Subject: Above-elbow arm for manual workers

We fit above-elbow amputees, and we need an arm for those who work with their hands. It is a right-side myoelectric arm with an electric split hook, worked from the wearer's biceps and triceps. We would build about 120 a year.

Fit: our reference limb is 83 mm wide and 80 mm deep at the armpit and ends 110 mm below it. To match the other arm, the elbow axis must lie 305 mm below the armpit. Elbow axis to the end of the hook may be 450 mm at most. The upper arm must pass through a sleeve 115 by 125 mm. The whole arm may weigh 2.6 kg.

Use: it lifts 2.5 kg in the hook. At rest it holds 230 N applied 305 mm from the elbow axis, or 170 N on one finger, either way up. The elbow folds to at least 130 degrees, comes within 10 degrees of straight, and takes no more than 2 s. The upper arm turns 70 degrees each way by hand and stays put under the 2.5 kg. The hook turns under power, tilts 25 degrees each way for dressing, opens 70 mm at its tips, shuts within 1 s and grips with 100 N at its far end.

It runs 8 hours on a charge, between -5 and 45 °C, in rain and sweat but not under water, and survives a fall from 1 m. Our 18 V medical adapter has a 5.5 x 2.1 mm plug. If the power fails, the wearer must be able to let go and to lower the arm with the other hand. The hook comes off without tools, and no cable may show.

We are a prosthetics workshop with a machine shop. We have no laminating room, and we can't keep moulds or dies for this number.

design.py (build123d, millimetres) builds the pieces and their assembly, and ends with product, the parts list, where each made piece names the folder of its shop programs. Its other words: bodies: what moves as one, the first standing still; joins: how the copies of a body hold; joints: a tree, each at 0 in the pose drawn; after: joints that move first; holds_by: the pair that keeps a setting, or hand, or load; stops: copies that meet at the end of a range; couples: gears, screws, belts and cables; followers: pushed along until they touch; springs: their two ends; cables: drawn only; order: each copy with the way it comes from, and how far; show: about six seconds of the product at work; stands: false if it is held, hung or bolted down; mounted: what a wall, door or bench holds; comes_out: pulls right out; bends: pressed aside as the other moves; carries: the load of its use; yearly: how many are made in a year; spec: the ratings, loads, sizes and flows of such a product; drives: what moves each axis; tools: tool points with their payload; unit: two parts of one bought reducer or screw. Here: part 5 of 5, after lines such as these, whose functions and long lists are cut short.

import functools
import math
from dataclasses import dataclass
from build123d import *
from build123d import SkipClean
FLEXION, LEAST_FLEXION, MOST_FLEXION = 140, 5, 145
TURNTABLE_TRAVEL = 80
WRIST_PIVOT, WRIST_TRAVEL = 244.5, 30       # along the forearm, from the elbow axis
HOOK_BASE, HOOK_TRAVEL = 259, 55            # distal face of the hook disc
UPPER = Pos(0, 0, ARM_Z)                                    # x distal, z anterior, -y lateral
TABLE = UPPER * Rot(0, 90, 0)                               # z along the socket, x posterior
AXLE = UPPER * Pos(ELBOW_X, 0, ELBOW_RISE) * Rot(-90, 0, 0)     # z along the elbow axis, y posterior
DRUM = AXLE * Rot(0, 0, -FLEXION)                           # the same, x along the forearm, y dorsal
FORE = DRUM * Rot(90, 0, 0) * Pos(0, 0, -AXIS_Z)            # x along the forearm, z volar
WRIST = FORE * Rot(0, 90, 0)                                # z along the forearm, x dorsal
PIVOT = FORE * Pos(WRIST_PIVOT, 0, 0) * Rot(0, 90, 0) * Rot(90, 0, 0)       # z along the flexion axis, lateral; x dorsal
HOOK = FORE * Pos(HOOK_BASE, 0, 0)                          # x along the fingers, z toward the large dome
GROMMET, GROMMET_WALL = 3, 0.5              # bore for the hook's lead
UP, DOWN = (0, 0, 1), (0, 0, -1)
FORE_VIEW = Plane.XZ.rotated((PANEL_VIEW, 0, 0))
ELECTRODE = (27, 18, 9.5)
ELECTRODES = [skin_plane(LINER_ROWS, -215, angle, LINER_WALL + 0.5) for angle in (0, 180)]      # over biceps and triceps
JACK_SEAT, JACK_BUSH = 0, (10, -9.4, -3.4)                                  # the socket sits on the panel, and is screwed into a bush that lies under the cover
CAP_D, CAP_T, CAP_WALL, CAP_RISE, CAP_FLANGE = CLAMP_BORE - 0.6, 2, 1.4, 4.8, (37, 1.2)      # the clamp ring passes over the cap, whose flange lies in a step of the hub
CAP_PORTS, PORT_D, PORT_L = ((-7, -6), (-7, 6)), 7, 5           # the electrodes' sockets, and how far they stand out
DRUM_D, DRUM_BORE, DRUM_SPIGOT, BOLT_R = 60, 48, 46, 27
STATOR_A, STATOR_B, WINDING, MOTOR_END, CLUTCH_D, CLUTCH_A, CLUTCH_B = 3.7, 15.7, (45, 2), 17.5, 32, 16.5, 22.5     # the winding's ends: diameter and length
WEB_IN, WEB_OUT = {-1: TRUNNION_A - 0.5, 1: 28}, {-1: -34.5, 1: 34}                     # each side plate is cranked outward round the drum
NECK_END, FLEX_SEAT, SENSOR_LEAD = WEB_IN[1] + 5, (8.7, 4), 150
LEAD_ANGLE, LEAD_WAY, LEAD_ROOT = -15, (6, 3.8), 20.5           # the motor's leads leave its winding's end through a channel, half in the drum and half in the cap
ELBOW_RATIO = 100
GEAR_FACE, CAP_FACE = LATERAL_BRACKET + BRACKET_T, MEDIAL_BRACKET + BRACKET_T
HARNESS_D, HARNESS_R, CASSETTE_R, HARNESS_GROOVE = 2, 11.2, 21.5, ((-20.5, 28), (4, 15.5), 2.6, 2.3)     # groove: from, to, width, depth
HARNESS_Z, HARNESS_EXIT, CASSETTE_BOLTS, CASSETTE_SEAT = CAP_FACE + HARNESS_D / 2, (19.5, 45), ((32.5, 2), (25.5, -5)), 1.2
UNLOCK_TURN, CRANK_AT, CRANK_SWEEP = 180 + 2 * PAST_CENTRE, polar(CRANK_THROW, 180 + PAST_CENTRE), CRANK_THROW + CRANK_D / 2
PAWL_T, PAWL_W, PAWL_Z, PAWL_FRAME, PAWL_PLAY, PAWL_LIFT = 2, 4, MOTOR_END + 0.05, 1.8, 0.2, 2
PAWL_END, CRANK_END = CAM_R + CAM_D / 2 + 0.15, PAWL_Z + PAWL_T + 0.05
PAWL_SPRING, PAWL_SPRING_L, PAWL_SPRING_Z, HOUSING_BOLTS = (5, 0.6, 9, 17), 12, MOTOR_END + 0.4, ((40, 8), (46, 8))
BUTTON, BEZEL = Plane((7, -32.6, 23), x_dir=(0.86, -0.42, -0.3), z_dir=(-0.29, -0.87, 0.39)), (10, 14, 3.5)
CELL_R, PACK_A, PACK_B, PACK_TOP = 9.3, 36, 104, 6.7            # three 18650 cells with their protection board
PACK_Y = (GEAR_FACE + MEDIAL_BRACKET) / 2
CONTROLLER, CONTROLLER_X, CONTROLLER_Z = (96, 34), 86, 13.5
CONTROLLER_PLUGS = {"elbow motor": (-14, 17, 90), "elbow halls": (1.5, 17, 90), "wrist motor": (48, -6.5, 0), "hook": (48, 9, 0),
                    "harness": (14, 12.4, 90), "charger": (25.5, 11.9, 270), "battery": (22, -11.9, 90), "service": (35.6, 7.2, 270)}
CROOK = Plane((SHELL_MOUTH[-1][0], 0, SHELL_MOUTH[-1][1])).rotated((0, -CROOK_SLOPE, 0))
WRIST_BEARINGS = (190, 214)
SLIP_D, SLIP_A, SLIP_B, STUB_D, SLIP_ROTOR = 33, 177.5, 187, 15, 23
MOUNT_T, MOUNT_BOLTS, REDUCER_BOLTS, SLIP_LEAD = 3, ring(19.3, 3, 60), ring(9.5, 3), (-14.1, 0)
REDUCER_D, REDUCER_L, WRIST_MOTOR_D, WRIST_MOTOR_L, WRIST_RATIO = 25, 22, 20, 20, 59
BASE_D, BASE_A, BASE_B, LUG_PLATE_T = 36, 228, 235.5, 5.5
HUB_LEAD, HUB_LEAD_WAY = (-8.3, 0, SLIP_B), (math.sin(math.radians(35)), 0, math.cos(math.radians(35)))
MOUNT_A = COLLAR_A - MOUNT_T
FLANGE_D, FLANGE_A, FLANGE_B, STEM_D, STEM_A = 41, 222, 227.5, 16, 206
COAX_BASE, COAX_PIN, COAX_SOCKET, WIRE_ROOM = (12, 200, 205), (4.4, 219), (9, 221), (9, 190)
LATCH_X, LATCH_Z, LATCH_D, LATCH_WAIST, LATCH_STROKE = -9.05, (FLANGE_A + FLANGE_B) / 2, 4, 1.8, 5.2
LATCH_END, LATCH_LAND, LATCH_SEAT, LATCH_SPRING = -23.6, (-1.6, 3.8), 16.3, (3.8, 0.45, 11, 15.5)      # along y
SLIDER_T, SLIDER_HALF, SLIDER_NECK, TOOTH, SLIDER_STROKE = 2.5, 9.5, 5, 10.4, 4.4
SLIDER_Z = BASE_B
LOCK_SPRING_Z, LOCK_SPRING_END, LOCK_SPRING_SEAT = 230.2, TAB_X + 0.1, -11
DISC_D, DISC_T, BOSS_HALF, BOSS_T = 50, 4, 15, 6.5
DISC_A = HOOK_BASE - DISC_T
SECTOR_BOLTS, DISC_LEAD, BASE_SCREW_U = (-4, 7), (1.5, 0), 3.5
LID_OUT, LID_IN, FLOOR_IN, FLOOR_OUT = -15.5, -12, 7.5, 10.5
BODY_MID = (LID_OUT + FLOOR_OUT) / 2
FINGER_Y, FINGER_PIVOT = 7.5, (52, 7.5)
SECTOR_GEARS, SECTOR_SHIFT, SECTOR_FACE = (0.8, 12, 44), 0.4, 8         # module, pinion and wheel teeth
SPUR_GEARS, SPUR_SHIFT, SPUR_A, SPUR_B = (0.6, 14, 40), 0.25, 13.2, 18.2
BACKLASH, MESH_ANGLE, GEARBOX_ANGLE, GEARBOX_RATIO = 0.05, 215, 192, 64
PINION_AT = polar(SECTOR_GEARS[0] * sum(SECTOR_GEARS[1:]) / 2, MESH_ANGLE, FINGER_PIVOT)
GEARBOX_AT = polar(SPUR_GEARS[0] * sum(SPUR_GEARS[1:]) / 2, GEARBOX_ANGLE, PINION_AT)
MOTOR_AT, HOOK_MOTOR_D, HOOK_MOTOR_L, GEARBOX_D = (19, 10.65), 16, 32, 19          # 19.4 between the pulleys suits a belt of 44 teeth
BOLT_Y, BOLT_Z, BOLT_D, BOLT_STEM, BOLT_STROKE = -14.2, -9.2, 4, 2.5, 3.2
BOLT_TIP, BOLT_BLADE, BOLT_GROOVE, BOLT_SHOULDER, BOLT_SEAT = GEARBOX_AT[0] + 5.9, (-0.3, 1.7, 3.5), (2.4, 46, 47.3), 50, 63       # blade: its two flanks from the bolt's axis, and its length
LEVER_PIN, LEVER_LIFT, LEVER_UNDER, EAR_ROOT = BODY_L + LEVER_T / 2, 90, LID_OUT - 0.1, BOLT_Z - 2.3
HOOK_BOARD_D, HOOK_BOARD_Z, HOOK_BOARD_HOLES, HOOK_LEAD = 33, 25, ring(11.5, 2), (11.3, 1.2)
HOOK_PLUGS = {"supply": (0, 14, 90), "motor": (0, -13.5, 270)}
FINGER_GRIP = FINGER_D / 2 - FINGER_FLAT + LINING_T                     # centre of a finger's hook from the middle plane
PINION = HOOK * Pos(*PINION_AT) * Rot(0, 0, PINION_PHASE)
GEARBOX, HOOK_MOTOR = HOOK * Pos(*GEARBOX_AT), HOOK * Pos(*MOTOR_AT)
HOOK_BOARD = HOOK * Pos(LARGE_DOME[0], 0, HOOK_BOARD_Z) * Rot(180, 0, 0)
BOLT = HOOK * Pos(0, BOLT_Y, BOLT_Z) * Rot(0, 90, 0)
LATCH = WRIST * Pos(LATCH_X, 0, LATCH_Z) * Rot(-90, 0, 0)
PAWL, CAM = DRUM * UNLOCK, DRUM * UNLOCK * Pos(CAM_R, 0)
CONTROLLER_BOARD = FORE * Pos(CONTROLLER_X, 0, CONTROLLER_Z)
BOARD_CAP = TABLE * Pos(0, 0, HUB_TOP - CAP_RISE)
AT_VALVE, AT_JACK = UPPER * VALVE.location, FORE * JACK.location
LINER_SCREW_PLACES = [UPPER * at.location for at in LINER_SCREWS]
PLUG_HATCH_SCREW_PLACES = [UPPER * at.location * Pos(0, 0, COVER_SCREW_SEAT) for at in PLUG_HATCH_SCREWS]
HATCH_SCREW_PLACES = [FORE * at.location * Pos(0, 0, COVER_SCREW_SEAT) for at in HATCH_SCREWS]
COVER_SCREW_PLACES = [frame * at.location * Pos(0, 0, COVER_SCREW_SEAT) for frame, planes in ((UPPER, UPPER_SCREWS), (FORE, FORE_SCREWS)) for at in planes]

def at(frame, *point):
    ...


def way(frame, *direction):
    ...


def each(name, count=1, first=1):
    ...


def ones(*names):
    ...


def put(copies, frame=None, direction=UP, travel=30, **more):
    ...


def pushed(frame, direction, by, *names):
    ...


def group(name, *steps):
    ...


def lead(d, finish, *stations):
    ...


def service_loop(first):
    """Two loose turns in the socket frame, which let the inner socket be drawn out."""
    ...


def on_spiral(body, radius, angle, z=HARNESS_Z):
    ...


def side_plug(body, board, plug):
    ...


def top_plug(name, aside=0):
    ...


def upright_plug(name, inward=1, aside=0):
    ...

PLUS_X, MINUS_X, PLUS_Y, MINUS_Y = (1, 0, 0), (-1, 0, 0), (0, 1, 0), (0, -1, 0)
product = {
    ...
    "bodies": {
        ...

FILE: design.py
        "hook": [*ones("Hook disc", "Lateral lock sector", "Medial lock sector", "Hook body", "Hook lid", "Hook motor", "Belt", "Anchor block", "Fixed finger", "Finger collar", "Finger pin",
                       "Finger lining", "Release spring", "Large dome", "Small dome", "Large dome gasket", "Small dome gasket", "Dome insert", "Dome tie screw", "Hook board"),
                 "Grommet-2", "Disc grommet-1", *each("Pivot bush", 2), *each("Pivot screw", 2), *each("Sector screw", 4), *each("Base screw", 2), *each("Lid dowel", 2), *each("Lid screw", 4), *each("Flanged bush", 4),
                 *each("Sealing cord", 2), *each("Hook motor screw", 2), *each("Block screw", 2), *each("Large dome screw", 2), *each("Hook board screw", 2), *each("Small dome screw", 3)],
        "finger": [*ones("Sector hub", "Pivot pin", "Moving finger"), *each("Hub seal", 2), "Finger pin-2", "Finger collar-2", "Finger lining-2"],
        "release bolt": ones("Release bolt", "Bolt O-ring"),
        "release lever": ones("Release lever", "Lever pin"),
        "gearbox case": [*ones("Hook gearbox", "Lock wheel"), *each("Gearbox screw", 3)],
        "pinion shaft": ones("Pinion shaft", "Spur wheel", "E-clip"),
        "gearbox output": ones("Hook gearbox output pinion"),
        "gearbox input": ones("Hook gearbox input", "Gearbox pulley", "Gearbox pulley screw"),
        "hook rotor": ones("Hook motor rotor", "Motor pulley", "Motor pulley screw"),
    },
    # Every screw in metal and the wrist motor's nose take medium thread lock.
    # The foot screws are drawn to 4.6 N m (6.5 kN) and the flexspline screws to 10.8 (11 kN); with its two dowels the flexspline's face carries 160 N m.
    # A flexspline that binds on its dowels has one hole eased with a hand reamer.
    # Of the glued joins, the battery lies on stretch-release tape, the grommets and the board cap in silicone on primer, other rubber and foam in contact adhesive,
    # and hubs, bearing, fingers and collars in retaining compound
    "joins": [
        *([f"{name} panel-1", "Upper arm cover-1", "glue"] for name in ("Shoulder", "Rear shoulder", "Biceps", "Triceps")),
        *([f"{name} panel-1", "Forearm cover-1", "glue"] for name in ("Distal", "Proximal", "Medial distal", "Medial proximal")),
        *([*ones(a, b), "glue"] for a, b in (("Brim cuff", "Inner socket"), ("Hatch gasket", "Service hatch"),
                                            ("Lamination ring", "Socket frame"), ("Thrust washer", "Clamp ring"), ("Board cap", "Top frame"), ("Elbow encoder", "Medial side plate"), ("Buffer", "Buffer pin"),
                                            ("Power and stop button", "Lateral elbow shell"), ("Elbow stator", "Motor drum"), ("Elbow rotor", "No-back brake input"), ("Wave generator", "Rotor shaft"),
                                            ("Wave spacer", "Rotor shaft"), ("No-back brake hub", "Rotor shaft"), ("Lateral elbow bearing inner", "Lateral side plate"), ("Drum grommet", "Motor drum"),
                                            ("Encoder magnet", "End cap"), ("Battery", "Battery cradle"), ("Crook membrane", "Forearm shell"), ("Socket bush", "Forearm shell"), ("Wrist ring", "Forearm shell"),
                                            ("Wrist bearing outer", "Wrist ring"), ("Slip ring stator", "Wrist ring"), ("Slip ring rotor", "Wrist hub"), ("Wrist reducer input", "Wrist motor rotor"), ("Coaxial plug", "Wrist hub"),
                                            ("Coaxial socket", "Wrist plug"), ("Fixed finger", "Anchor block"), ("Moving finger", "Sector hub"),
                                            ("Large dome gasket", "Large dome"), ("Small dome gasket", "Small dome"))),
        *([copy, host, "glue"] for copy, host in zip([*each("Grommet", 2), "Disc grommet-1"], ones("Motor mount", "Hook body", "Hook disc"))),
        *([f"{name}-{k + 1}", host, "glue"] for name in ("Finger lining", "Finger collar") for k, host in enumerate(ones("Fixed finger", "Moving finger"))),
        *([copy, f"{host}-1", "glue"] for name, host in (("Electrode", "Inner socket"), ("Electrode socket", "Board cap"), ("Hub seal", "Sector hub")) for copy in each(name, 2)),
        *([*ones(a, b), "press"] for a, b in (("Buffer pin", "Medial side plate"), ("Medial elbow bearing inner", "End cap"), ("Lateral rotor bearing outer", "Lateral side plate"),
                                             ("Overload clutch ring", "No-back brake ring"), ("Overload clutch ring", "Brake collar"),
                                             ("Slip clutch ring", "Drive dog"), ("Slip clutch ring", "Wrist hub"), ("Pivot pin", "Sector hub"), ("Lever pin", "Release lever"))),
        ["Circlip-1", "Wrist hub-1", "snap"], ["E-clip-1", "Pinion shaft-1", "snap"], ["Brake retaining ring-1", "End cap-1", "snap"],
        *([copy, f"{host}-1", "press"] for copies, host in ((each("Socket insert", 2), "Inner socket"), ([*each("Frame dowel", 2), *each("Clamp dowel", 2), "Stop pin-1"], "Top frame"),
                                                           (each("Flexspline dowel", 2), "Lateral side plate"), (["Medial rotor bearing inner-1"], "Rotor shaft"),
                                                           ([*each("Wrist bearing inner", 2), *ones("Drive dowel", "Latch keeper")], "Wrist hub"),
                                                           ([*each("Lid dowel", 2), *each("Flanged bush", 2), "Sealing cord-1"], "Hook body"), (each("Flanged bush", 2, 3), "Hook lid"),
                                                           (["Finger pin-1", "Sealing cord-2"], "Anchor block"), (["Finger pin-2"], "Sector hub")) for copy in copies),
    ],
    "joints": [
        {"name": "upper arm rotation", "type": "hinge", "on": "socket", "moves": "elbow", "at": at(TABLE, 0, 0, -10), "axis": [1, 0, 0], "range": [-TURNTABLE_TRAVEL, TURNTABLE_TRAVEL],
         "holds_by": ["Thrust washer-1", "Lamination ring-1"]},
        {"name": "elbow", "type": "hinge", "on": "elbow", "moves": "forearm", "at": at(AXLE, 0, 0, 0), "axis": [0, -1, 0], "range": [LEAST_FLEXION - FLEXION, MOST_FLEXION - FLEXION]},
        {"name": "elbow rotor", "type": "hinge", "on": "forearm", "moves": "elbow rotor", "at": at(AXLE, 0, 0, 0), "axis": [0, -1, 0]},
        {"name": "elbow unlock", "type": "hinge", "on": "forearm", "moves": "unlock cam", "at": at(CAM, 0, 0, CAP_FACE), "axis": way(CAM, *DOWN), "range": [0, UNLOCK_TURN],
         "holds_by": ["Cam O-ring-1", "Medial bracket-1"]},
        {"name": "pawl", "type": "slide", "on": "forearm", "moves": "pawl", "at": at(PAWL, DRUM_BORE / 2, 0, PAWL_Z + 1), "axis": way(PAWL, *PLUS_X), "range": [0, PAWL_LIFT]},
        {"name": "brake ring", "type": "hinge", "on": "forearm", "moves": "brake ring", "at": at(AXLE, 0, 0, CLUTCH_B - 3), "axis": [0, -1, 0],
         "after": {"elbow unlock": UNLOCK_TURN}, "holds_by": ["Brake pawl-1", "Brake collar-1"]},
        {"name": "wrist rotation", "type": "hinge", "on": "forearm", "moves": "wrist", "at": at(WRIST, 0, 0, WRIST_BEARINGS[1]), "axis": way(WRIST, *UP)},
        {"name": "wrist rotor", "type": "hinge", "on": "forearm", "moves": "wrist rotor", "at": at(WRIST, 0, 0, MOUNT_A - REDUCER_L), "axis": way(WRIST, *UP)},
        {"name": "wrist latch", "type": "slide", "on": "wrist", "moves": "latch", "at": at(LATCH, 0, 0, 0), "axis": way(LATCH, *UP), "range": [0, LATCH_STROKE]},
        {"name": "wrist disconnect", "type": "slide", "on": "wrist", "moves": "wrist plug", "at": at(WRIST, 0, 0, LATCH_Z), "axis": way(WRIST, *UP), "range": [0, BASE_A - STEM_A + 2], "comes_out": True,
         "after": {"wrist latch": LATCH_STROKE}, "holds_by": ["Latch pin-1", "Wrist plug-1"]},
        {"name": "wrist lock", "type": "slide", "on": "wrist plug", "moves": "slider", "at": at(WRIST, 0, 0, SLIDER_Z + 1), "axis": way(WRIST, *PLUS_X), "range": [0, SLIDER_STROKE]},
        {"name": "wrist flexion", "type": "hinge", "on": "wrist plug", "moves": "hook", "at": at(PIVOT, 0, 0, 0), "axis": way(PIVOT, *UP), "range": [-WRIST_TRAVEL, WRIST_TRAVEL],
         "after": {"wrist lock": SLIDER_STROKE}, "holds_by": ["Lock slider-1", "Lateral lock sector-1"]},
        {"name": "hook", "type": "hinge", "on": "hook", "moves": "finger", "at": at(HOOK, *FINGER_PIVOT, BODY_MID), "axis": way(HOOK, *UP), "range": [0, HOOK_TRAVEL]},
        *({"name": name, "type": "hinge", "on": "hook", "moves": name, "at": at(HOOK, *p, BODY_MID), "axis": way(HOOK, *UP)}
          for name, p in (("pinion shaft", PINION_AT), ("gearbox output", GEARBOX_AT), ("gearbox input", GEARBOX_AT), ("hook rotor", MOTOR_AT))),
        {"name": "release bolt", "type": "slide", "on": "hook", "moves": "release bolt", "at": at(BOLT, 0, 0, BOLT_SHOULDER), "axis": way(BOLT, *UP), "range": [0, BOLT_STROKE + 0.5]},
        {"name": "safety release", "type": "hinge", "on": "release bolt", "moves": "release lever", "at": at(BOLT, 0, 0, LEVER_PIN), "axis": way(HOOK, *MINUS_Y), "range": [0, LEVER_LIFT],
         "holds_by": ["Release lever-1", "Anchor block-1"]},
        {"name": "gearbox case", "type": "hinge", "on": "hook", "moves": "gearbox case", "at": at(GEARBOX, 0, 0, BODY_MID), "axis": way(HOOK, *UP),
         "after": {"safety release": LEVER_LIFT}, "holds_by": ["Release bolt-1", "Lock wheel-1"]},
    ],
    "stops": [
        *({"joint": "upper arm rotation", "at": side * TURNTABLE_TRAVEL, "between": ["Stop pin-1", "Lamination ring-1"]} for side in (-1, 1)),
        *({"joint": "elbow", "at": end - FLEXION, "between": ones("Lateral bracket", "Lateral side plate")} for end in (LEAST_FLEXION, MOST_FLEXION)),
        *({"joint": "elbow unlock", "at": end, "between": ones("Unlock cam", "Brake pawl")} for end in (0, UNLOCK_TURN)),
        *({"joint": "wrist lock", "at": end, "between": ones("Lock slider", stop)} for end, stop in ((0, "Lug plate"), (SLIDER_STROKE, "Wrist plug"))),
        *({"joint": "wrist latch", "at": end, "between": ones("Latch pin", "Latch keeper")} for end in (0, LATCH_STROKE)),
        {"joint": "wrist disconnect", "at": 0, "between": ones("Wrist plug", "Wrist hub")},
        *({"joint": "wrist flexion", "at": side * WRIST_TRAVEL, "between": ones("Lateral lock sector", stop)} for side, stop in ((-1, "Wrist plug"), (1, "Lug plate"))),
    ],
    "bends": [ones("Buffer", "Medial bracket")],
    "couples": [
        {"follows": "elbow rotor", "drive": "elbow", "ratio": ELBOW_RATIO, "between": ones("Wave generator", "Flexspline"), "unit": True},
        {"follows": "wrist rotor", "drive": "wrist rotation", "ratio": -WRIST_RATIO, "between": ones("Wrist reducer input", "Wrist reducer output"), "unit": True},
        {"follows": "pinion shaft", "drive": "hook", "ratio": -SECTOR_GEARS[2] / SECTOR_GEARS[1], "between": ones("Pinion shaft", "Sector hub")},
        {"follows": "gearbox output", "drive": "pinion shaft", "ratio": -SPUR_GEARS[2] / SPUR_GEARS[1], "between": ones("Hook gearbox output pinion", "Spur wheel")},
        {"follows": "gearbox input", "drive": "gearbox output", "ratio": GEARBOX_RATIO, "between": ones("Hook gearbox input", "Hook gearbox output pinion"), "unit": True},
        {"follows": "hook rotor", "drive": "gearbox input", "between": ones("Motor pulley", "Gearbox pulley"), "belt": "Belt-1"},
    ],
    "followers": [{"joint": "pawl", "between": ones("Brake pawl", "Unlock cam"), "toward": -1}, {"joint": "release bolt", "between": ones("Release lever", "Anchor block"), "toward": -1}],
    "springs": [
        {"copy": "Pawl spring-1", "from": ["forearm", at(PAWL, PAWL_END + PAWL_SPRING_L, 0, PAWL_SPRING_Z)], "to": ["pawl", at(PAWL, PAWL_END, 0, PAWL_SPRING_Z)]},
        {"copy": "Latch spring-1", "from": ["wrist", at(LATCH, 0, 0, LATCH_SEAT)], "to": ["latch", at(LATCH, 0, 0, LATCH_LAND[1])]},
        {"copy": "Lock spring-1", "from": ["wrist plug", at(WRIST, LOCK_SPRING_SEAT, 0, LOCK_SPRING_Z)], "to": ["slider", at(WRIST, LOCK_SPRING_END, 0, LOCK_SPRING_Z)]},
        {"copy": "Release spring-1", "from": ["hook", at(BOLT, 0, 0, BOLT_SEAT)], "to": ["release bolt", at(BOLT, 0, 0, BOLT_SHOULDER)]},
    ],
    "drives": [
        {"joint": "elbow", "by": ones("Elbow stator", "Elbow rotor"), "rated": 12, "peak": 20, "speed": 80, "brake": True},
        {"joint": "wrist rotation", "by": ones("Wrist motor stator", "Wrist motor rotor"), "rated": 0.7, "peak": 2.2, "speed": 216, "brake": True},
        {"joint": "hook", "by": ones("Hook motor", "Hook motor rotor"), "rated": 6, "peak": 11, "speed": 65, "brake": True},
    ],
    # The payload is what the elbow lifts at its rated torque; at its peak it lifts 45 N in the hook.
    "tools": [{"on": "Fixed finger-1", "at": at(HOOK, 140, -FINGER_GRIP, -5), "payload_kg": 2.5}],
    # Rails: 11.1 V, 7 A peak from the pack, through the controller's 8 A fuse and power switch, to the two three-phase bridges;
    #   7.4 V, 3 A peak from the controller's converter to the hook; 5 V, 0.1 A from its regulator to the logic and all sensors.
    # Power and stop button: its lead, the input board and the harness reach the power switch's gate, which cuts all three drives.
    # Electrodes: a three-core lead each to a socket in the board cap, its pigtail to the input board's filters, then the harness to two analogue inputs.
    # Elbow encoder: a three-core lead to the input board, then the harness to an analogue input.
    # Elbow motor, 4.8 A peak: a phase lead to the first bridge (5 A, with current sensing), and a five-core lead from its Hall sensors.
    # Wrist motor, 3 A peak: one eight-core lead (phases AWG 24), to the second bridge and, from its Hall encoder, to the microcontroller.
    # Hook motor, 3 A peak: two AWG 24 wires to the hook board's H-bridge (3.6 A) and a four-core lead to its encoder inputs;
    #   two AWG 24 wires and a pair bring 7.4 V, ground, open and close through the slip ring and the coaxial plug.
    # Pack: plus, thermistor and minus. Charging socket, 18 V from a medical class II adapter: a two-core lead through a fuse and a diode to the controller's charger,
    #   which gives 1 A up to 12.6 V between 0 and 40 C, and holds the power switch off while it is plugged in.
    # Service socket, under the hatch: a serial line and the programming pin. Through an isolated lead the prosthetist watches both muscle signals on the worn arm,
    #   and sets gains, thresholds, speeds and the switching between the drives, which the microcontroller keeps.
    # The three brakes are mechanical and take no current; the elbow's and the hook's are released by hand, and the elbow's and the wrist's have a slip clutch.
    "cables": [
        *(lead(1.5, "grey plastic", ("socket", UPPER * skin_at.location, (ELECTRODE[0] / 2, 0, 7), PLUS_X), ("socket", UPPER, (-160, 0, z), (1, 0, -z / 200)), *service_loop(first),
               ("elbow", BOARD_CAP, (*port, -CAP_T - PORT_L - 5), UP), ("elbow", BOARD_CAP, (*port, -CAP_T), UP))
          for skin_at, port, z, first in zip(ELECTRODES, CAP_PORTS, (43, -22), (0, 180))),
        *(lead(1.2, "grey plastic", ("elbow", BOARD_CAP, (*port, 0), UP), ("elbow", BOARD_CAP, (-2.5, 11.5 * side, 4.5), (1, 0.4 * side, 0)), ("elbow", BOARD_CAP, (10, 7 * side, 3), (0.3, -side, -0.2)),
               ("elbow", BOARD_CAP, (5, 2.6 * side, 2), (-1, 0.1 * side, 0)), upright_plug(name)) for port, side, name in zip(CAP_PORTS, (-1, 1), ("biceps", "triceps"))),
        *(lead(0.9, finish, ("elbow", UPPER * BUTTON.location, (-2, 3 * pole - 1, -4), (-0.3, -0.5, -1)), ("elbow", AXLE, (-34.5, 18.3 - pole, -25.2 + pole), (0, 0.4, 0.9)),
               ("elbow", AXLE, (-34.3, 21.5 - 1.4 * pole, -19), (0.2, 0.3, 1)), ("elbow", UPPER, (5 + pole, -10, 8), (0, 0.7, -0.7)), upright_plug("button", aside=pole))
          for pole, finish in ((-0.5, "white plastic"), (0.5, "black plastic"))),
        lead(1.4, "grey plastic", *(("elbow", AXLE * Rot(0, 0, SENSOR_LEAD), (r, 0, WEB_OUT[1] + z), (1, 0, dz)) for r, z, dz in ((13, 0.8, 0), (25.4, 0.8, 0), (31.5, -4.5, -0.9))),
             ("elbow", AXLE, (-34, 18.3, 25), (-0.4, 0.3, -1)), ("elbow", AXLE, (-33.5, 22.5, 16), (0.1, 0.55, -0.85)), ("elbow", AXLE, (-33, 28.5, 7.5), (-0.3, 0.6, -0.7)), upright_plug("encoder")),
        lead(HARNESS_D, "black rubber", upright_plug("harness", -1), ("elbow", AXLE, (-31.5, 39.5, 10), UP), ("elbow", AXLE, (-30, 30.5, 22), (0.45, -0.4, 0.8)),
             *(("elbow", AXLE, (*p, WEB_IN[1] + sunk), heading) for p, sunk, heading in (((-23.5, 29.4), -1.3, (1, -0.4, 0.1)), ((-14, 24.7), 1, (1, -0.5, 0.1)), ((-4, 19.6), 0.6, (1, -0.5, -0.25)))),
             ("elbow", AXLE, (7, 12.5, HARNESS_Z + 0.4), (0.65, -0.75, -0.1)),
             *(on_spiral("elbow", r, angle) for r, angle in ((HARNESS_R, -15), (HARNESS_R, -90), (HARNESS_R, -165), (13.5, -240), (17.5, -315))),
             *(("forearm", DRUM * Rot(0, 0, HARNESS_EXIT[1]), (HARNESS_EXIT[0], y, HARNESS_Z), MINUS_Y) for y in (0, -28)),
             ("forearm", FORE, (62, 23, 23), (1, -0.25, 0.1)), ("forearm", FORE, (91, 13, 25.4), (1, -0.15, 0)), top_plug("harness")),
        *(lead(d, finish, ("forearm", DRUM * Rot(0, 0, LEAD_ANGLE), (LEAD_ROOT + 1, across, STATOR_B + 0.6), (1, 0, 0.5)),
               *(("forearm", DRUM * Rot(0, 0, LEAD_ANGLE), (r, across, MOTOR_END), PLUS_X) for r in (DRUM_BORE / 2, DRUM_D / 2 + 1)),
               ("forearm", FORE, (48, 21.5 + off, 18.5 + off), (1, 0.45, 0)), ("forearm", FORE, (CONTROLLER_X + CONTROLLER_PLUGS[name][0] - 9.5, 26.5, 17), PLUS_X),
               side_plug("forearm", CONTROLLER_BOARD, CONTROLLER_PLUGS[name]))
          for name, d, finish, across, off in (("elbow motor", 2.8, "red plastic", 0.9, -0.85), ("elbow halls", 1.6, "grey plastic", -1.4, 1.3))),
        *(lead(d, finish, ("forearm", FORE, (PACK_B, PACK_Y + off, -4), PLUS_X), ("forearm", FORE, (115 + off, -11.5, -4), MINUS_Y), ("forearm", FORE, (120 + off, -20, 13), (0.2, 0, 1)),
               ("forearm", FORE, (121 + off, -12, 20), (-0.1, 1, 0.3)), ("forearm", FORE, (114, -3 + off, 26), (-1, 0, 0.3)), top_plug("battery", -off))
          for d, finish, off in ((1.8, "red plastic", 2), (1, "yellow plastic", 0), (1.8, "black plastic", -2))),
        # The charging socket's lead comes up past the board's end, under the hatch
        lead(1.8, "black plastic", ("forearm", AT_JACK, (0, 0, JACK_SEAT - 13), DOWN), ("forearm", FORE, (131, -13.5, 1), (0.7, -0.1, 0.7)), ("forearm", FORE, (139, -14, 15), UP),
             ("forearm", FORE, (129, -4, 25), (-0.7, 0.7, 0.15)), ("forearm", FORE, (115.5, 8.5, 26.5), (-0.75, 0.65, 0)), top_plug("charger")),
        lead(3.4, "black plastic", ("forearm", FORE, (148, -4, 9.2), (-0.65, -0.25, 0.7)), side_plug("forearm", CONTROLLER_BOARD, CONTROLLER_PLUGS["wrist motor"])),

        lead(GROMMET, "blue plastic", *(("forearm", WRIST, (*SLIP_LEAD, z), DOWN) for z in (SLIP_A, MOUNT_A - 14)), side_plug("forearm", CONTROLLER_BOARD, CONTROLLER_PLUGS["hook"])),
        lead(GROMMET, "blue plastic", *(("wrist", WRIST, Vector(HUB_LEAD) + along * Vector(HUB_LEAD_WAY), HUB_LEAD_WAY) for along in (0, 7)), ("wrist", WRIST, (-1.5, 0, COAX_BASE[1]), UP)),
        *(lead(d, finish, *(("wrist plug", WRIST, (u, v, z), UP) for z in (COAX_SOCKET[1], SLIDER_Z)),
               *(("hook", WRIST, (DISC_LEAD[0] + u, v, z), UP) for z in (DISC_A, HOOK_BASE + BOSS_T - 0.8)), *(("hook", HOOK, (HOOK_LEAD[0] + u, HOOK_LEAD[1] + v, z), UP) for z in (4, FLOOR_OUT + 2)),
               ("hook", HOOK, (11.3 + u, -6, 20 + v), (0.05, -1, 0.3)), ("hook", HOOK, (22.5 + pin, -19 + u, 21.5 + v), (1, -0.1, 0)), side_plug("hook", HOOK_BOARD * Pos(pin, 0), HOOK_PLUGS["supply"]))
          for d, finish, u, v, pin in ((1.1, "red plastic", -0.4, 0.7, 2.25), (1.1, "black plastic", -0.4, -0.7, 0.75), (1.3, "grey plastic", 0.8, 0, -1.5))),
        *(lead(d, finish, ("hook", HOOK, (MOTOR_AT[0] + HOOK_MOTOR_D / 2, MOTOR_AT[1], z), PLUS_X), ("hook", HOOK, (38 + pin, 15, z + 1.5), (0, 1, 0.3)),
               ("hook", HOOK, (33 + pin, 18.7, z / 2 + 12), (-1, 0, 0.3)), side_plug("hook", HOOK_BOARD * Pos(pin, 0), HOOK_PLUGS["motor"]))
          for d, finish, z, pin in ((1.1, "red plastic", 18.8, 3.75), (1.1, "black plastic", 17.6, 2.25), (1.5, "grey plastic", 16.2, -1.5))),
    ],
    "order": [
        group("upper cover", put("Upper arm cover-1"), put(ones("Shoulder panel", "Biceps panel"), UPPER, UP, 40), put(ones("Rear shoulder panel", "Triceps panel"), UPPER, DOWN, 60)),
        group("inner socket", put("Inner socket-1"), *(put(f"Electrode-{k + 1}", UPPER * at_skin.location, UP, 15) for k, at_skin in enumerate(ELECTRODES)),
              *(put(f"Socket insert-{k + 1}", place, UP, 10) for k, place in enumerate(LINER_SCREW_PLACES)), put("Brim cuff-1", UPPER, MINUS_X, 20)),
        group("brake", put(ones("No-back brake ring", "No-back brake hub", "No-back brake input")), put("Overload clutch ring-1", DRUM, UP, 10), put("Brake collar-1", DRUM, UP, 10),
              put("Elbow rotor-1", DRUM, DOWN, 15)),
        group("rotor", put("Rotor shaft-1"), put("@brake", DRUM, UP, 30), put(ones("Medial rotor bearing inner", "Medial rotor bearing outer"), DRUM, UP, 10)),
        group("motor", put("Motor drum-1"), put("Elbow stator-1", DRUM, UP, 20), put("Drum grommet-1", DRUM, UP, 10)),
        group("gear drum", put("Gear drum-1"), put("Lateral bracket-1", DRUM, DOWN, 10)),
        group("lateral plate", put("Lateral side plate-1"), put(each("Flexspline dowel", 2), DRUM, UP, 10),
              put(ones("Lateral rotor bearing inner", "Lateral rotor bearing outer", "Lateral elbow bearing inner", "Lateral elbow bearing outer"), DRUM, UP, 15)),
        group("unlock cam", put("Unlock cam-1"), put("Cam O-ring-1", DRUM, UP, 20)),
        group("pawl housing", put("Pawl housing-1"), put("Pawl spring-1", PAWL, MINUS_X, 25)),
        group("medial plate", put("Medial side plate-1"), put("Buffer pin-1", DRUM, DOWN, 10), put("Buffer-1", DRUM, DOWN, 10), put("Elbow encoder-1", DRUM, UP, 10)),
        group("clamp ring", put("Clamp ring-1"), put("Thrust washer-1", TABLE, UP, 10)),
        group("board cap", put("Board cap-1"), put(each("Electrode socket", 2), TABLE, DOWN, 10)),
        group("top frame", put("Top frame-1"), put(each("Frame dowel", 2), TABLE, UP, 10), put(["Stop pin-1", *each("Clamp dowel", 2)], TABLE, DOWN, 20), put(each("Board spacer", 2), TABLE, DOWN, 15),
              put("Input board-1", TABLE, DOWN, 15), put(each("Input board screw", 2), TABLE, DOWN, 20), put("@board cap", TABLE, DOWN, 15)),
        group("lateral shell", put("Lateral elbow shell-1"), put("Power and stop button-1", UPPER * BUTTON.location, UP, 10)),
        group("cradle", put("Battery cradle-1"), put("Battery-1", FORE, DOWN, 40), put("Controller board-1", FORE, UP, 10), put(each("Controller screw", 4), FORE, UP, 10)),
        group("forearm shell", put("Forearm shell-1"), put("Socket bush-1", AT_JACK, UP, 12), put("Crook membrane-1", FORE * CROOK.location, UP, 10)),
        group("hatch", put("Service hatch-1"), put("Hatch gasket-1", FORE, DOWN, 10)),
        group("forearm cover", put("Forearm cover-1"), put(ones("Distal panel", "Proximal panel"), FORE * FORE_VIEW.location, UP, 30),
              put(ones("Medial distal panel", "Medial proximal panel"), FORE, (0, -FORE_VIEW.z_dir.Y, FORE_VIEW.z_dir.Z), 30)),
        group("wrist drive", put(ones("Wrist reducer", "Wrist reducer input", "Wrist reducer output")), put(ones("Wrist motor stator", "Wrist motor rotor"), WRIST, DOWN, 12),
              put("Motor mount-1", WRIST, UP, 15), put("Grommet-1", WRIST, UP, 10), put(each("Reducer screw", 3), WRIST, UP, 12)),
        group("disc", put("Hook disc-1"), put("Disc grommet-1", WRIST, DOWN, 14),
              put(ones("Lateral lock sector", "Medial lock sector"), WRIST, DOWN, 10), put(each("Sector screw", 4), WRIST, UP, 20)),
        group("hub", put("Wrist hub-1"), put(["Wrist bearing inner-2", "Wrist bearing outer-2"], WRIST, DOWN, 50), put("Slip clutch ring-1", WRIST, DOWN, 12), put("Drive dog-1", WRIST, DOWN, 15),
              put("Coaxial plug-1", WRIST, UP, 35), put("Latch spring-1", LATCH, DOWN, 40), put("Latch pin-1", LATCH, DOWN, 30), put(ones("Latch keeper", "Drive dowel"), WRIST, UP, 10)),
        group("wrist", put("Wrist ring-1"), put("@hub", WRIST, UP, 50), put(ones("Wrist bearing inner", "Wrist bearing outer"), WRIST, DOWN, 30), put("Circlip-1", WRIST, DOWN, 20),
              put(ones("Slip ring stator", "Slip ring rotor"), WRIST, DOWN, 20), put("@wrist drive", WRIST, DOWN, 12), put(each("Mount screw", 3), WRIST, DOWN, 15)),
        group("large dome", put("Large dome-1"), put("Dome insert-1", HOOK, DOWN, 10), put("Hook board-1", HOOK, DOWN, 25), put(each("Hook board screw", 2), HOOK, DOWN, 25),
              put("Large dome gasket-1", HOOK, DOWN, 10)),
        group("small dome", put("Small dome-1"), put("Small dome gasket-1", HOOK, UP, 10)),
        group("bolt", put("Release bolt-1"), put("Bolt O-ring-1", BOLT, UP, 30), put("Release spring-1", BOLT, UP, 25)),
        group("fixed finger", put("Fixed finger-1"), put("Finger lining-1", HOOK, PLUS_Y, 10), put("Finger collar-1", HOOK, MINUS_X, 25), put("Anchor block-1", HOOK, MINUS_X, 15),
              put(["Finger pin-1", "Sealing cord-2"], HOOK, UP, 25), put("@bolt", HOOK, MINUS_X, 40)),
        group("moving finger", put("Moving finger-1"), put("Finger lining-2", HOOK, MINUS_Y, 10), put("Finger collar-2", HOOK, MINUS_X, 25), put("Sector hub-1", HOOK, MINUS_X, 15),
              put(["Pivot pin-1", "Finger pin-2"], HOOK, UP, 30), put("Hub seal-1", HOOK, DOWN, 10), put("Hub seal-2", HOOK, UP, 10)),
        group("gearbox", put(ones("Hook gearbox", "Hook gearbox input", "Hook gearbox output pinion")), put("Lock wheel-1", HOOK, DOWN, 20), put(each("Gearbox screw", 3), HOOK, DOWN, 15)),
        group("lid", put("Hook lid-1"), put(each("Flanged bush", 2, 3), HOOK, UP, 10), put(ones("Hook motor", "Hook motor rotor"), HOOK, UP, 15), put(each("Hook motor screw", 2), HOOK, DOWN, 15),
              put("@gearbox", HOOK, UP, 15), put(ones("Motor pulley", "Gearbox pulley"), HOOK, DOWN, 10), put(ones("Motor pulley screw", "Gearbox pulley screw"), HOOK, PLUS_X, 8),
              put("Belt-1", in_place="wound")),      # the belt is walked on
        group("hook", put("Hook body-1"), put("Grommet-2", HOOK, UP, 8), put([*each("Flanged bush", 2), *each("Lid dowel", 2), "Sealing cord-1"], HOOK, DOWN, 30), put("Pinion shaft-1", HOOK, DOWN, 40),
              put("Spur wheel-1", HOOK, UP, 12), put("E-clip-1", PINION, MINUS_X, 10), put("@fixed finger", HOOK, DOWN, 30), put(each("Block screw", 2), HOOK, MINUS_Y, 12), put("@moving finger", HOOK, DOWN, 60),
              put("@lid", HOOK, DOWN, 45, aside=pushed(HOOK, PLUS_X, BOLT_STROKE, "Release bolt", "Bolt O-ring")), put(each("Lid screw", 4), HOOK, DOWN, 12),
              put("Release lever-1", HOOK, DOWN, 15), put("Lever pin-1", HOOK, MINUS_Y, 15)),
        group("terminal device", put("Wrist plug-1"), put("Coaxial socket-1", WRIST, DOWN, 20), put("Lock spring-1", WRIST, MINUS_X, 15), put("Lock slider-1", WRIST, UP, 15), put("Lug plate-1", WRIST, UP, 10),
              put(each("Lug plate screw", 4), WRIST, UP, 20), put("@disc", WRIST, UP, 25, aside=pushed(WRIST, PLUS_X, SLIDER_STROKE, "Lock slider")),
              *(put(f"Pivot {name}-{k}", PIVOT, side, 20) for name in ("bush", "screw") for k, side in ((1, UP), (2, DOWN))),
              put("@hook", WRIST, UP, 15), put("Base screw-1", HOOK, MINUS_Y, 15), put("Base screw-2", HOOK, PLUS_Y, 15),
              # Leads that pass a grommet get their plugs once threaded. The domes and the hatches close last, over the plugs.
              put("@large dome", HOOK, UP, 15), put(each("Large dome screw", 2), HOOK, UP, 25), put("Dome tie screw-1", HOOK, DOWN, 35),
              put("@small dome", HOOK, DOWN, 12), put(each("Small dome screw", 3), HOOK, DOWN, 20)),
        group("arm", put("End cap-1"), put(ones("Medial elbow bearing inner", "Medial elbow bearing outer"), DRUM, UP, 10), put("Encoder magnet-1", DRUM, UP, 5),
              put("Medial bracket-1", DRUM, UP, 20), put("@unlock cam", DRUM, DOWN, 25), put("Brake pawl-1", DRUM, DOWN, 10), put("@pawl housing", DRUM, DOWN, 25), put(each("Housing screw", 2), DRUM, UP, 15),
              put("@rotor", DRUM, DOWN, 20, aside=pushed(PAWL, PLUS_X, PAWL_LIFT, "Brake pawl")), put("Brake retaining ring-1", DRUM, DOWN, 55),
              put("@motor", DRUM, DOWN, 55), put(each("End cap screw", 4), DRUM, UP, 15),
              put("Harness cassette-1", DRUM, UP, 15), put(each("Cassette screw", 2), DRUM, UP, 10),
              put(ones("Circular spline", "Flexspline", "Wave generator"), DRUM, DOWN, 35), put("Wave spacer-1", DRUM, DOWN, 20), put("@gear drum", DRUM, DOWN, 30), put(each("Gear screw", 8), DRUM, DOWN, 45),
              put("@lateral plate", DRUM, DOWN, 15), put(each("Flexspline screw", 6), DRUM, DOWN, 25), put("@medial plate", DRUM, UP, 20),
              put("@top frame", TABLE, DOWN, 15), put(each("Foot screw", 4), TABLE, DOWN, 25), put("Friction washer-1", TABLE, DOWN, 25),
              *(put(copies, TABLE, DOWN, 30) for copies in ("Lamination ring-1", "@clamp ring", each("Disc spring stack", 8), each("Clamp screw", 8))),
              put("@lateral shell", DRUM, DOWN, 45), put("Medial elbow shell-1", DRUM, UP, 45), put(each("Elbow shell screw", 2), DRUM, DOWN, 12),
              put([*each("Elbow shell screw", 2, 3), "Shell tie screw-1"], DRUM, UP, 45),
              put("@cradle", FORE, PLUS_X, 80), put(each("Cradle screw", 2), DRUM, DOWN, 12), put(each("Cradle screw", 2, 3), DRUM, UP, 12),
              put("@forearm shell", FORE, PLUS_X, 120), put(each("Forearm screw", 2), DRUM, DOWN, 25), put(each("Forearm screw", 2, 3), DRUM, UP, 25), put("@wrist", WRIST, UP, 100),
              put("@forearm cover", FORE, PLUS_X, 255, aside=pushed(LATCH, UP, LATCH_STROKE, "Latch pin")), put("Cover screw-3", COVER_SCREW_PLACES[2], UP, 10), put("Charging socket-1", AT_JACK, UP, 20),
              put("Unlock knob-1", CAM, UP, 20), put("Knob screw-1", CAM, UP, 20),
              put("@hatch", FORE, UP, 15), *(put(f"Hatch screw-{k + 1}", place, UP, 10) for k, place in enumerate(HATCH_SCREW_PLACES))),
        put("Socket frame-1"), put("@upper cover", TABLE, UP, 300),
        *(put(f"Cover screw-{k + 1}", COVER_SCREW_PLACES[k], UP, 10) for k in (0, 1)),
        put("@arm", TABLE, UP, 25),
        put("@inner socket", TABLE, DOWN, 160), *(put(f"Socket screw-{k + 1}", place, UP, 15) for k, place in enumerate(LINER_SCREW_PLACES)), put("Suction valve-1", AT_VALVE, UP, 20),
        *({"put": [copy], "path": [[30 * v for v in way(AT_VALVE, *DOWN)], [-130, 0, 0]]} for copy in ones("Valve seal", "Valve nut")),
        put("Plug hatch-1", UPPER, PLUS_Y, 20), *(put(f"Plug hatch screw-{k + 1}", place, UP, 10) for k, place in enumerate(PLUG_HATCH_SCREW_PLACES)),
        put("@terminal device", WRIST, UP, 30, aside=pushed(LATCH, UP, LATCH_STROKE, "Latch pin")),
    ],
    "show": [
        {"move": {"elbow": -95, "hook": HOOK_TRAVEL}, "seconds": 1.5},
        {"move": {"upper arm rotation": 40, "wrist rotation": 90}, "seconds": 0.9},
        {"move": {"wrist lock": SLIDER_STROKE}, "seconds": 0.2}, {"move": {"wrist flexion": WRIST_TRAVEL}, "seconds": 0.5}, {"move": {"wrist lock": 0}, "seconds": 0.2},
        {"move": {"hook": 0}, "seconds": 0.9},
        {"move": {"elbow": -20, "wrist rotation": -90, "upper arm rotation": 0}, "seconds": 1.3},
        {"move": {"wrist lock": SLIDER_STROKE}, "seconds": 0.2}, {"move": {"wrist flexion": 0}, "seconds": 0.4},
        {"move": {"wrist lock": 0, "elbow": 0, "wrist rotation": 0}, "seconds": 0.6},
    ],
    "carries": [{"on": ["Hook body-1"], "newtons": 230, "way": way(FORE, *DOWN)}],       # held by the elbow's brake; rated 305 mm from its axis, in the plane of flexion
    "spec": {"grams": 2300, "volts": 11.1, "watts": 4, "run_hours": 8, "use": "worn, held", "celsius": [-5, 45], "drop_mm": 1000,
             "loads": [{"on": "Fixed finger-1", "newtons": 170, "way": way(FORE, *side), "at": at(HOOK, 140, -FINGER_GRIP, -5)} for side in (DOWN, UP)]},      # the same moment, in one finger, either way up
    "stands": False,
    "mounted": ["Inner socket-1"],      # the wearer's limb holds it by suction
}
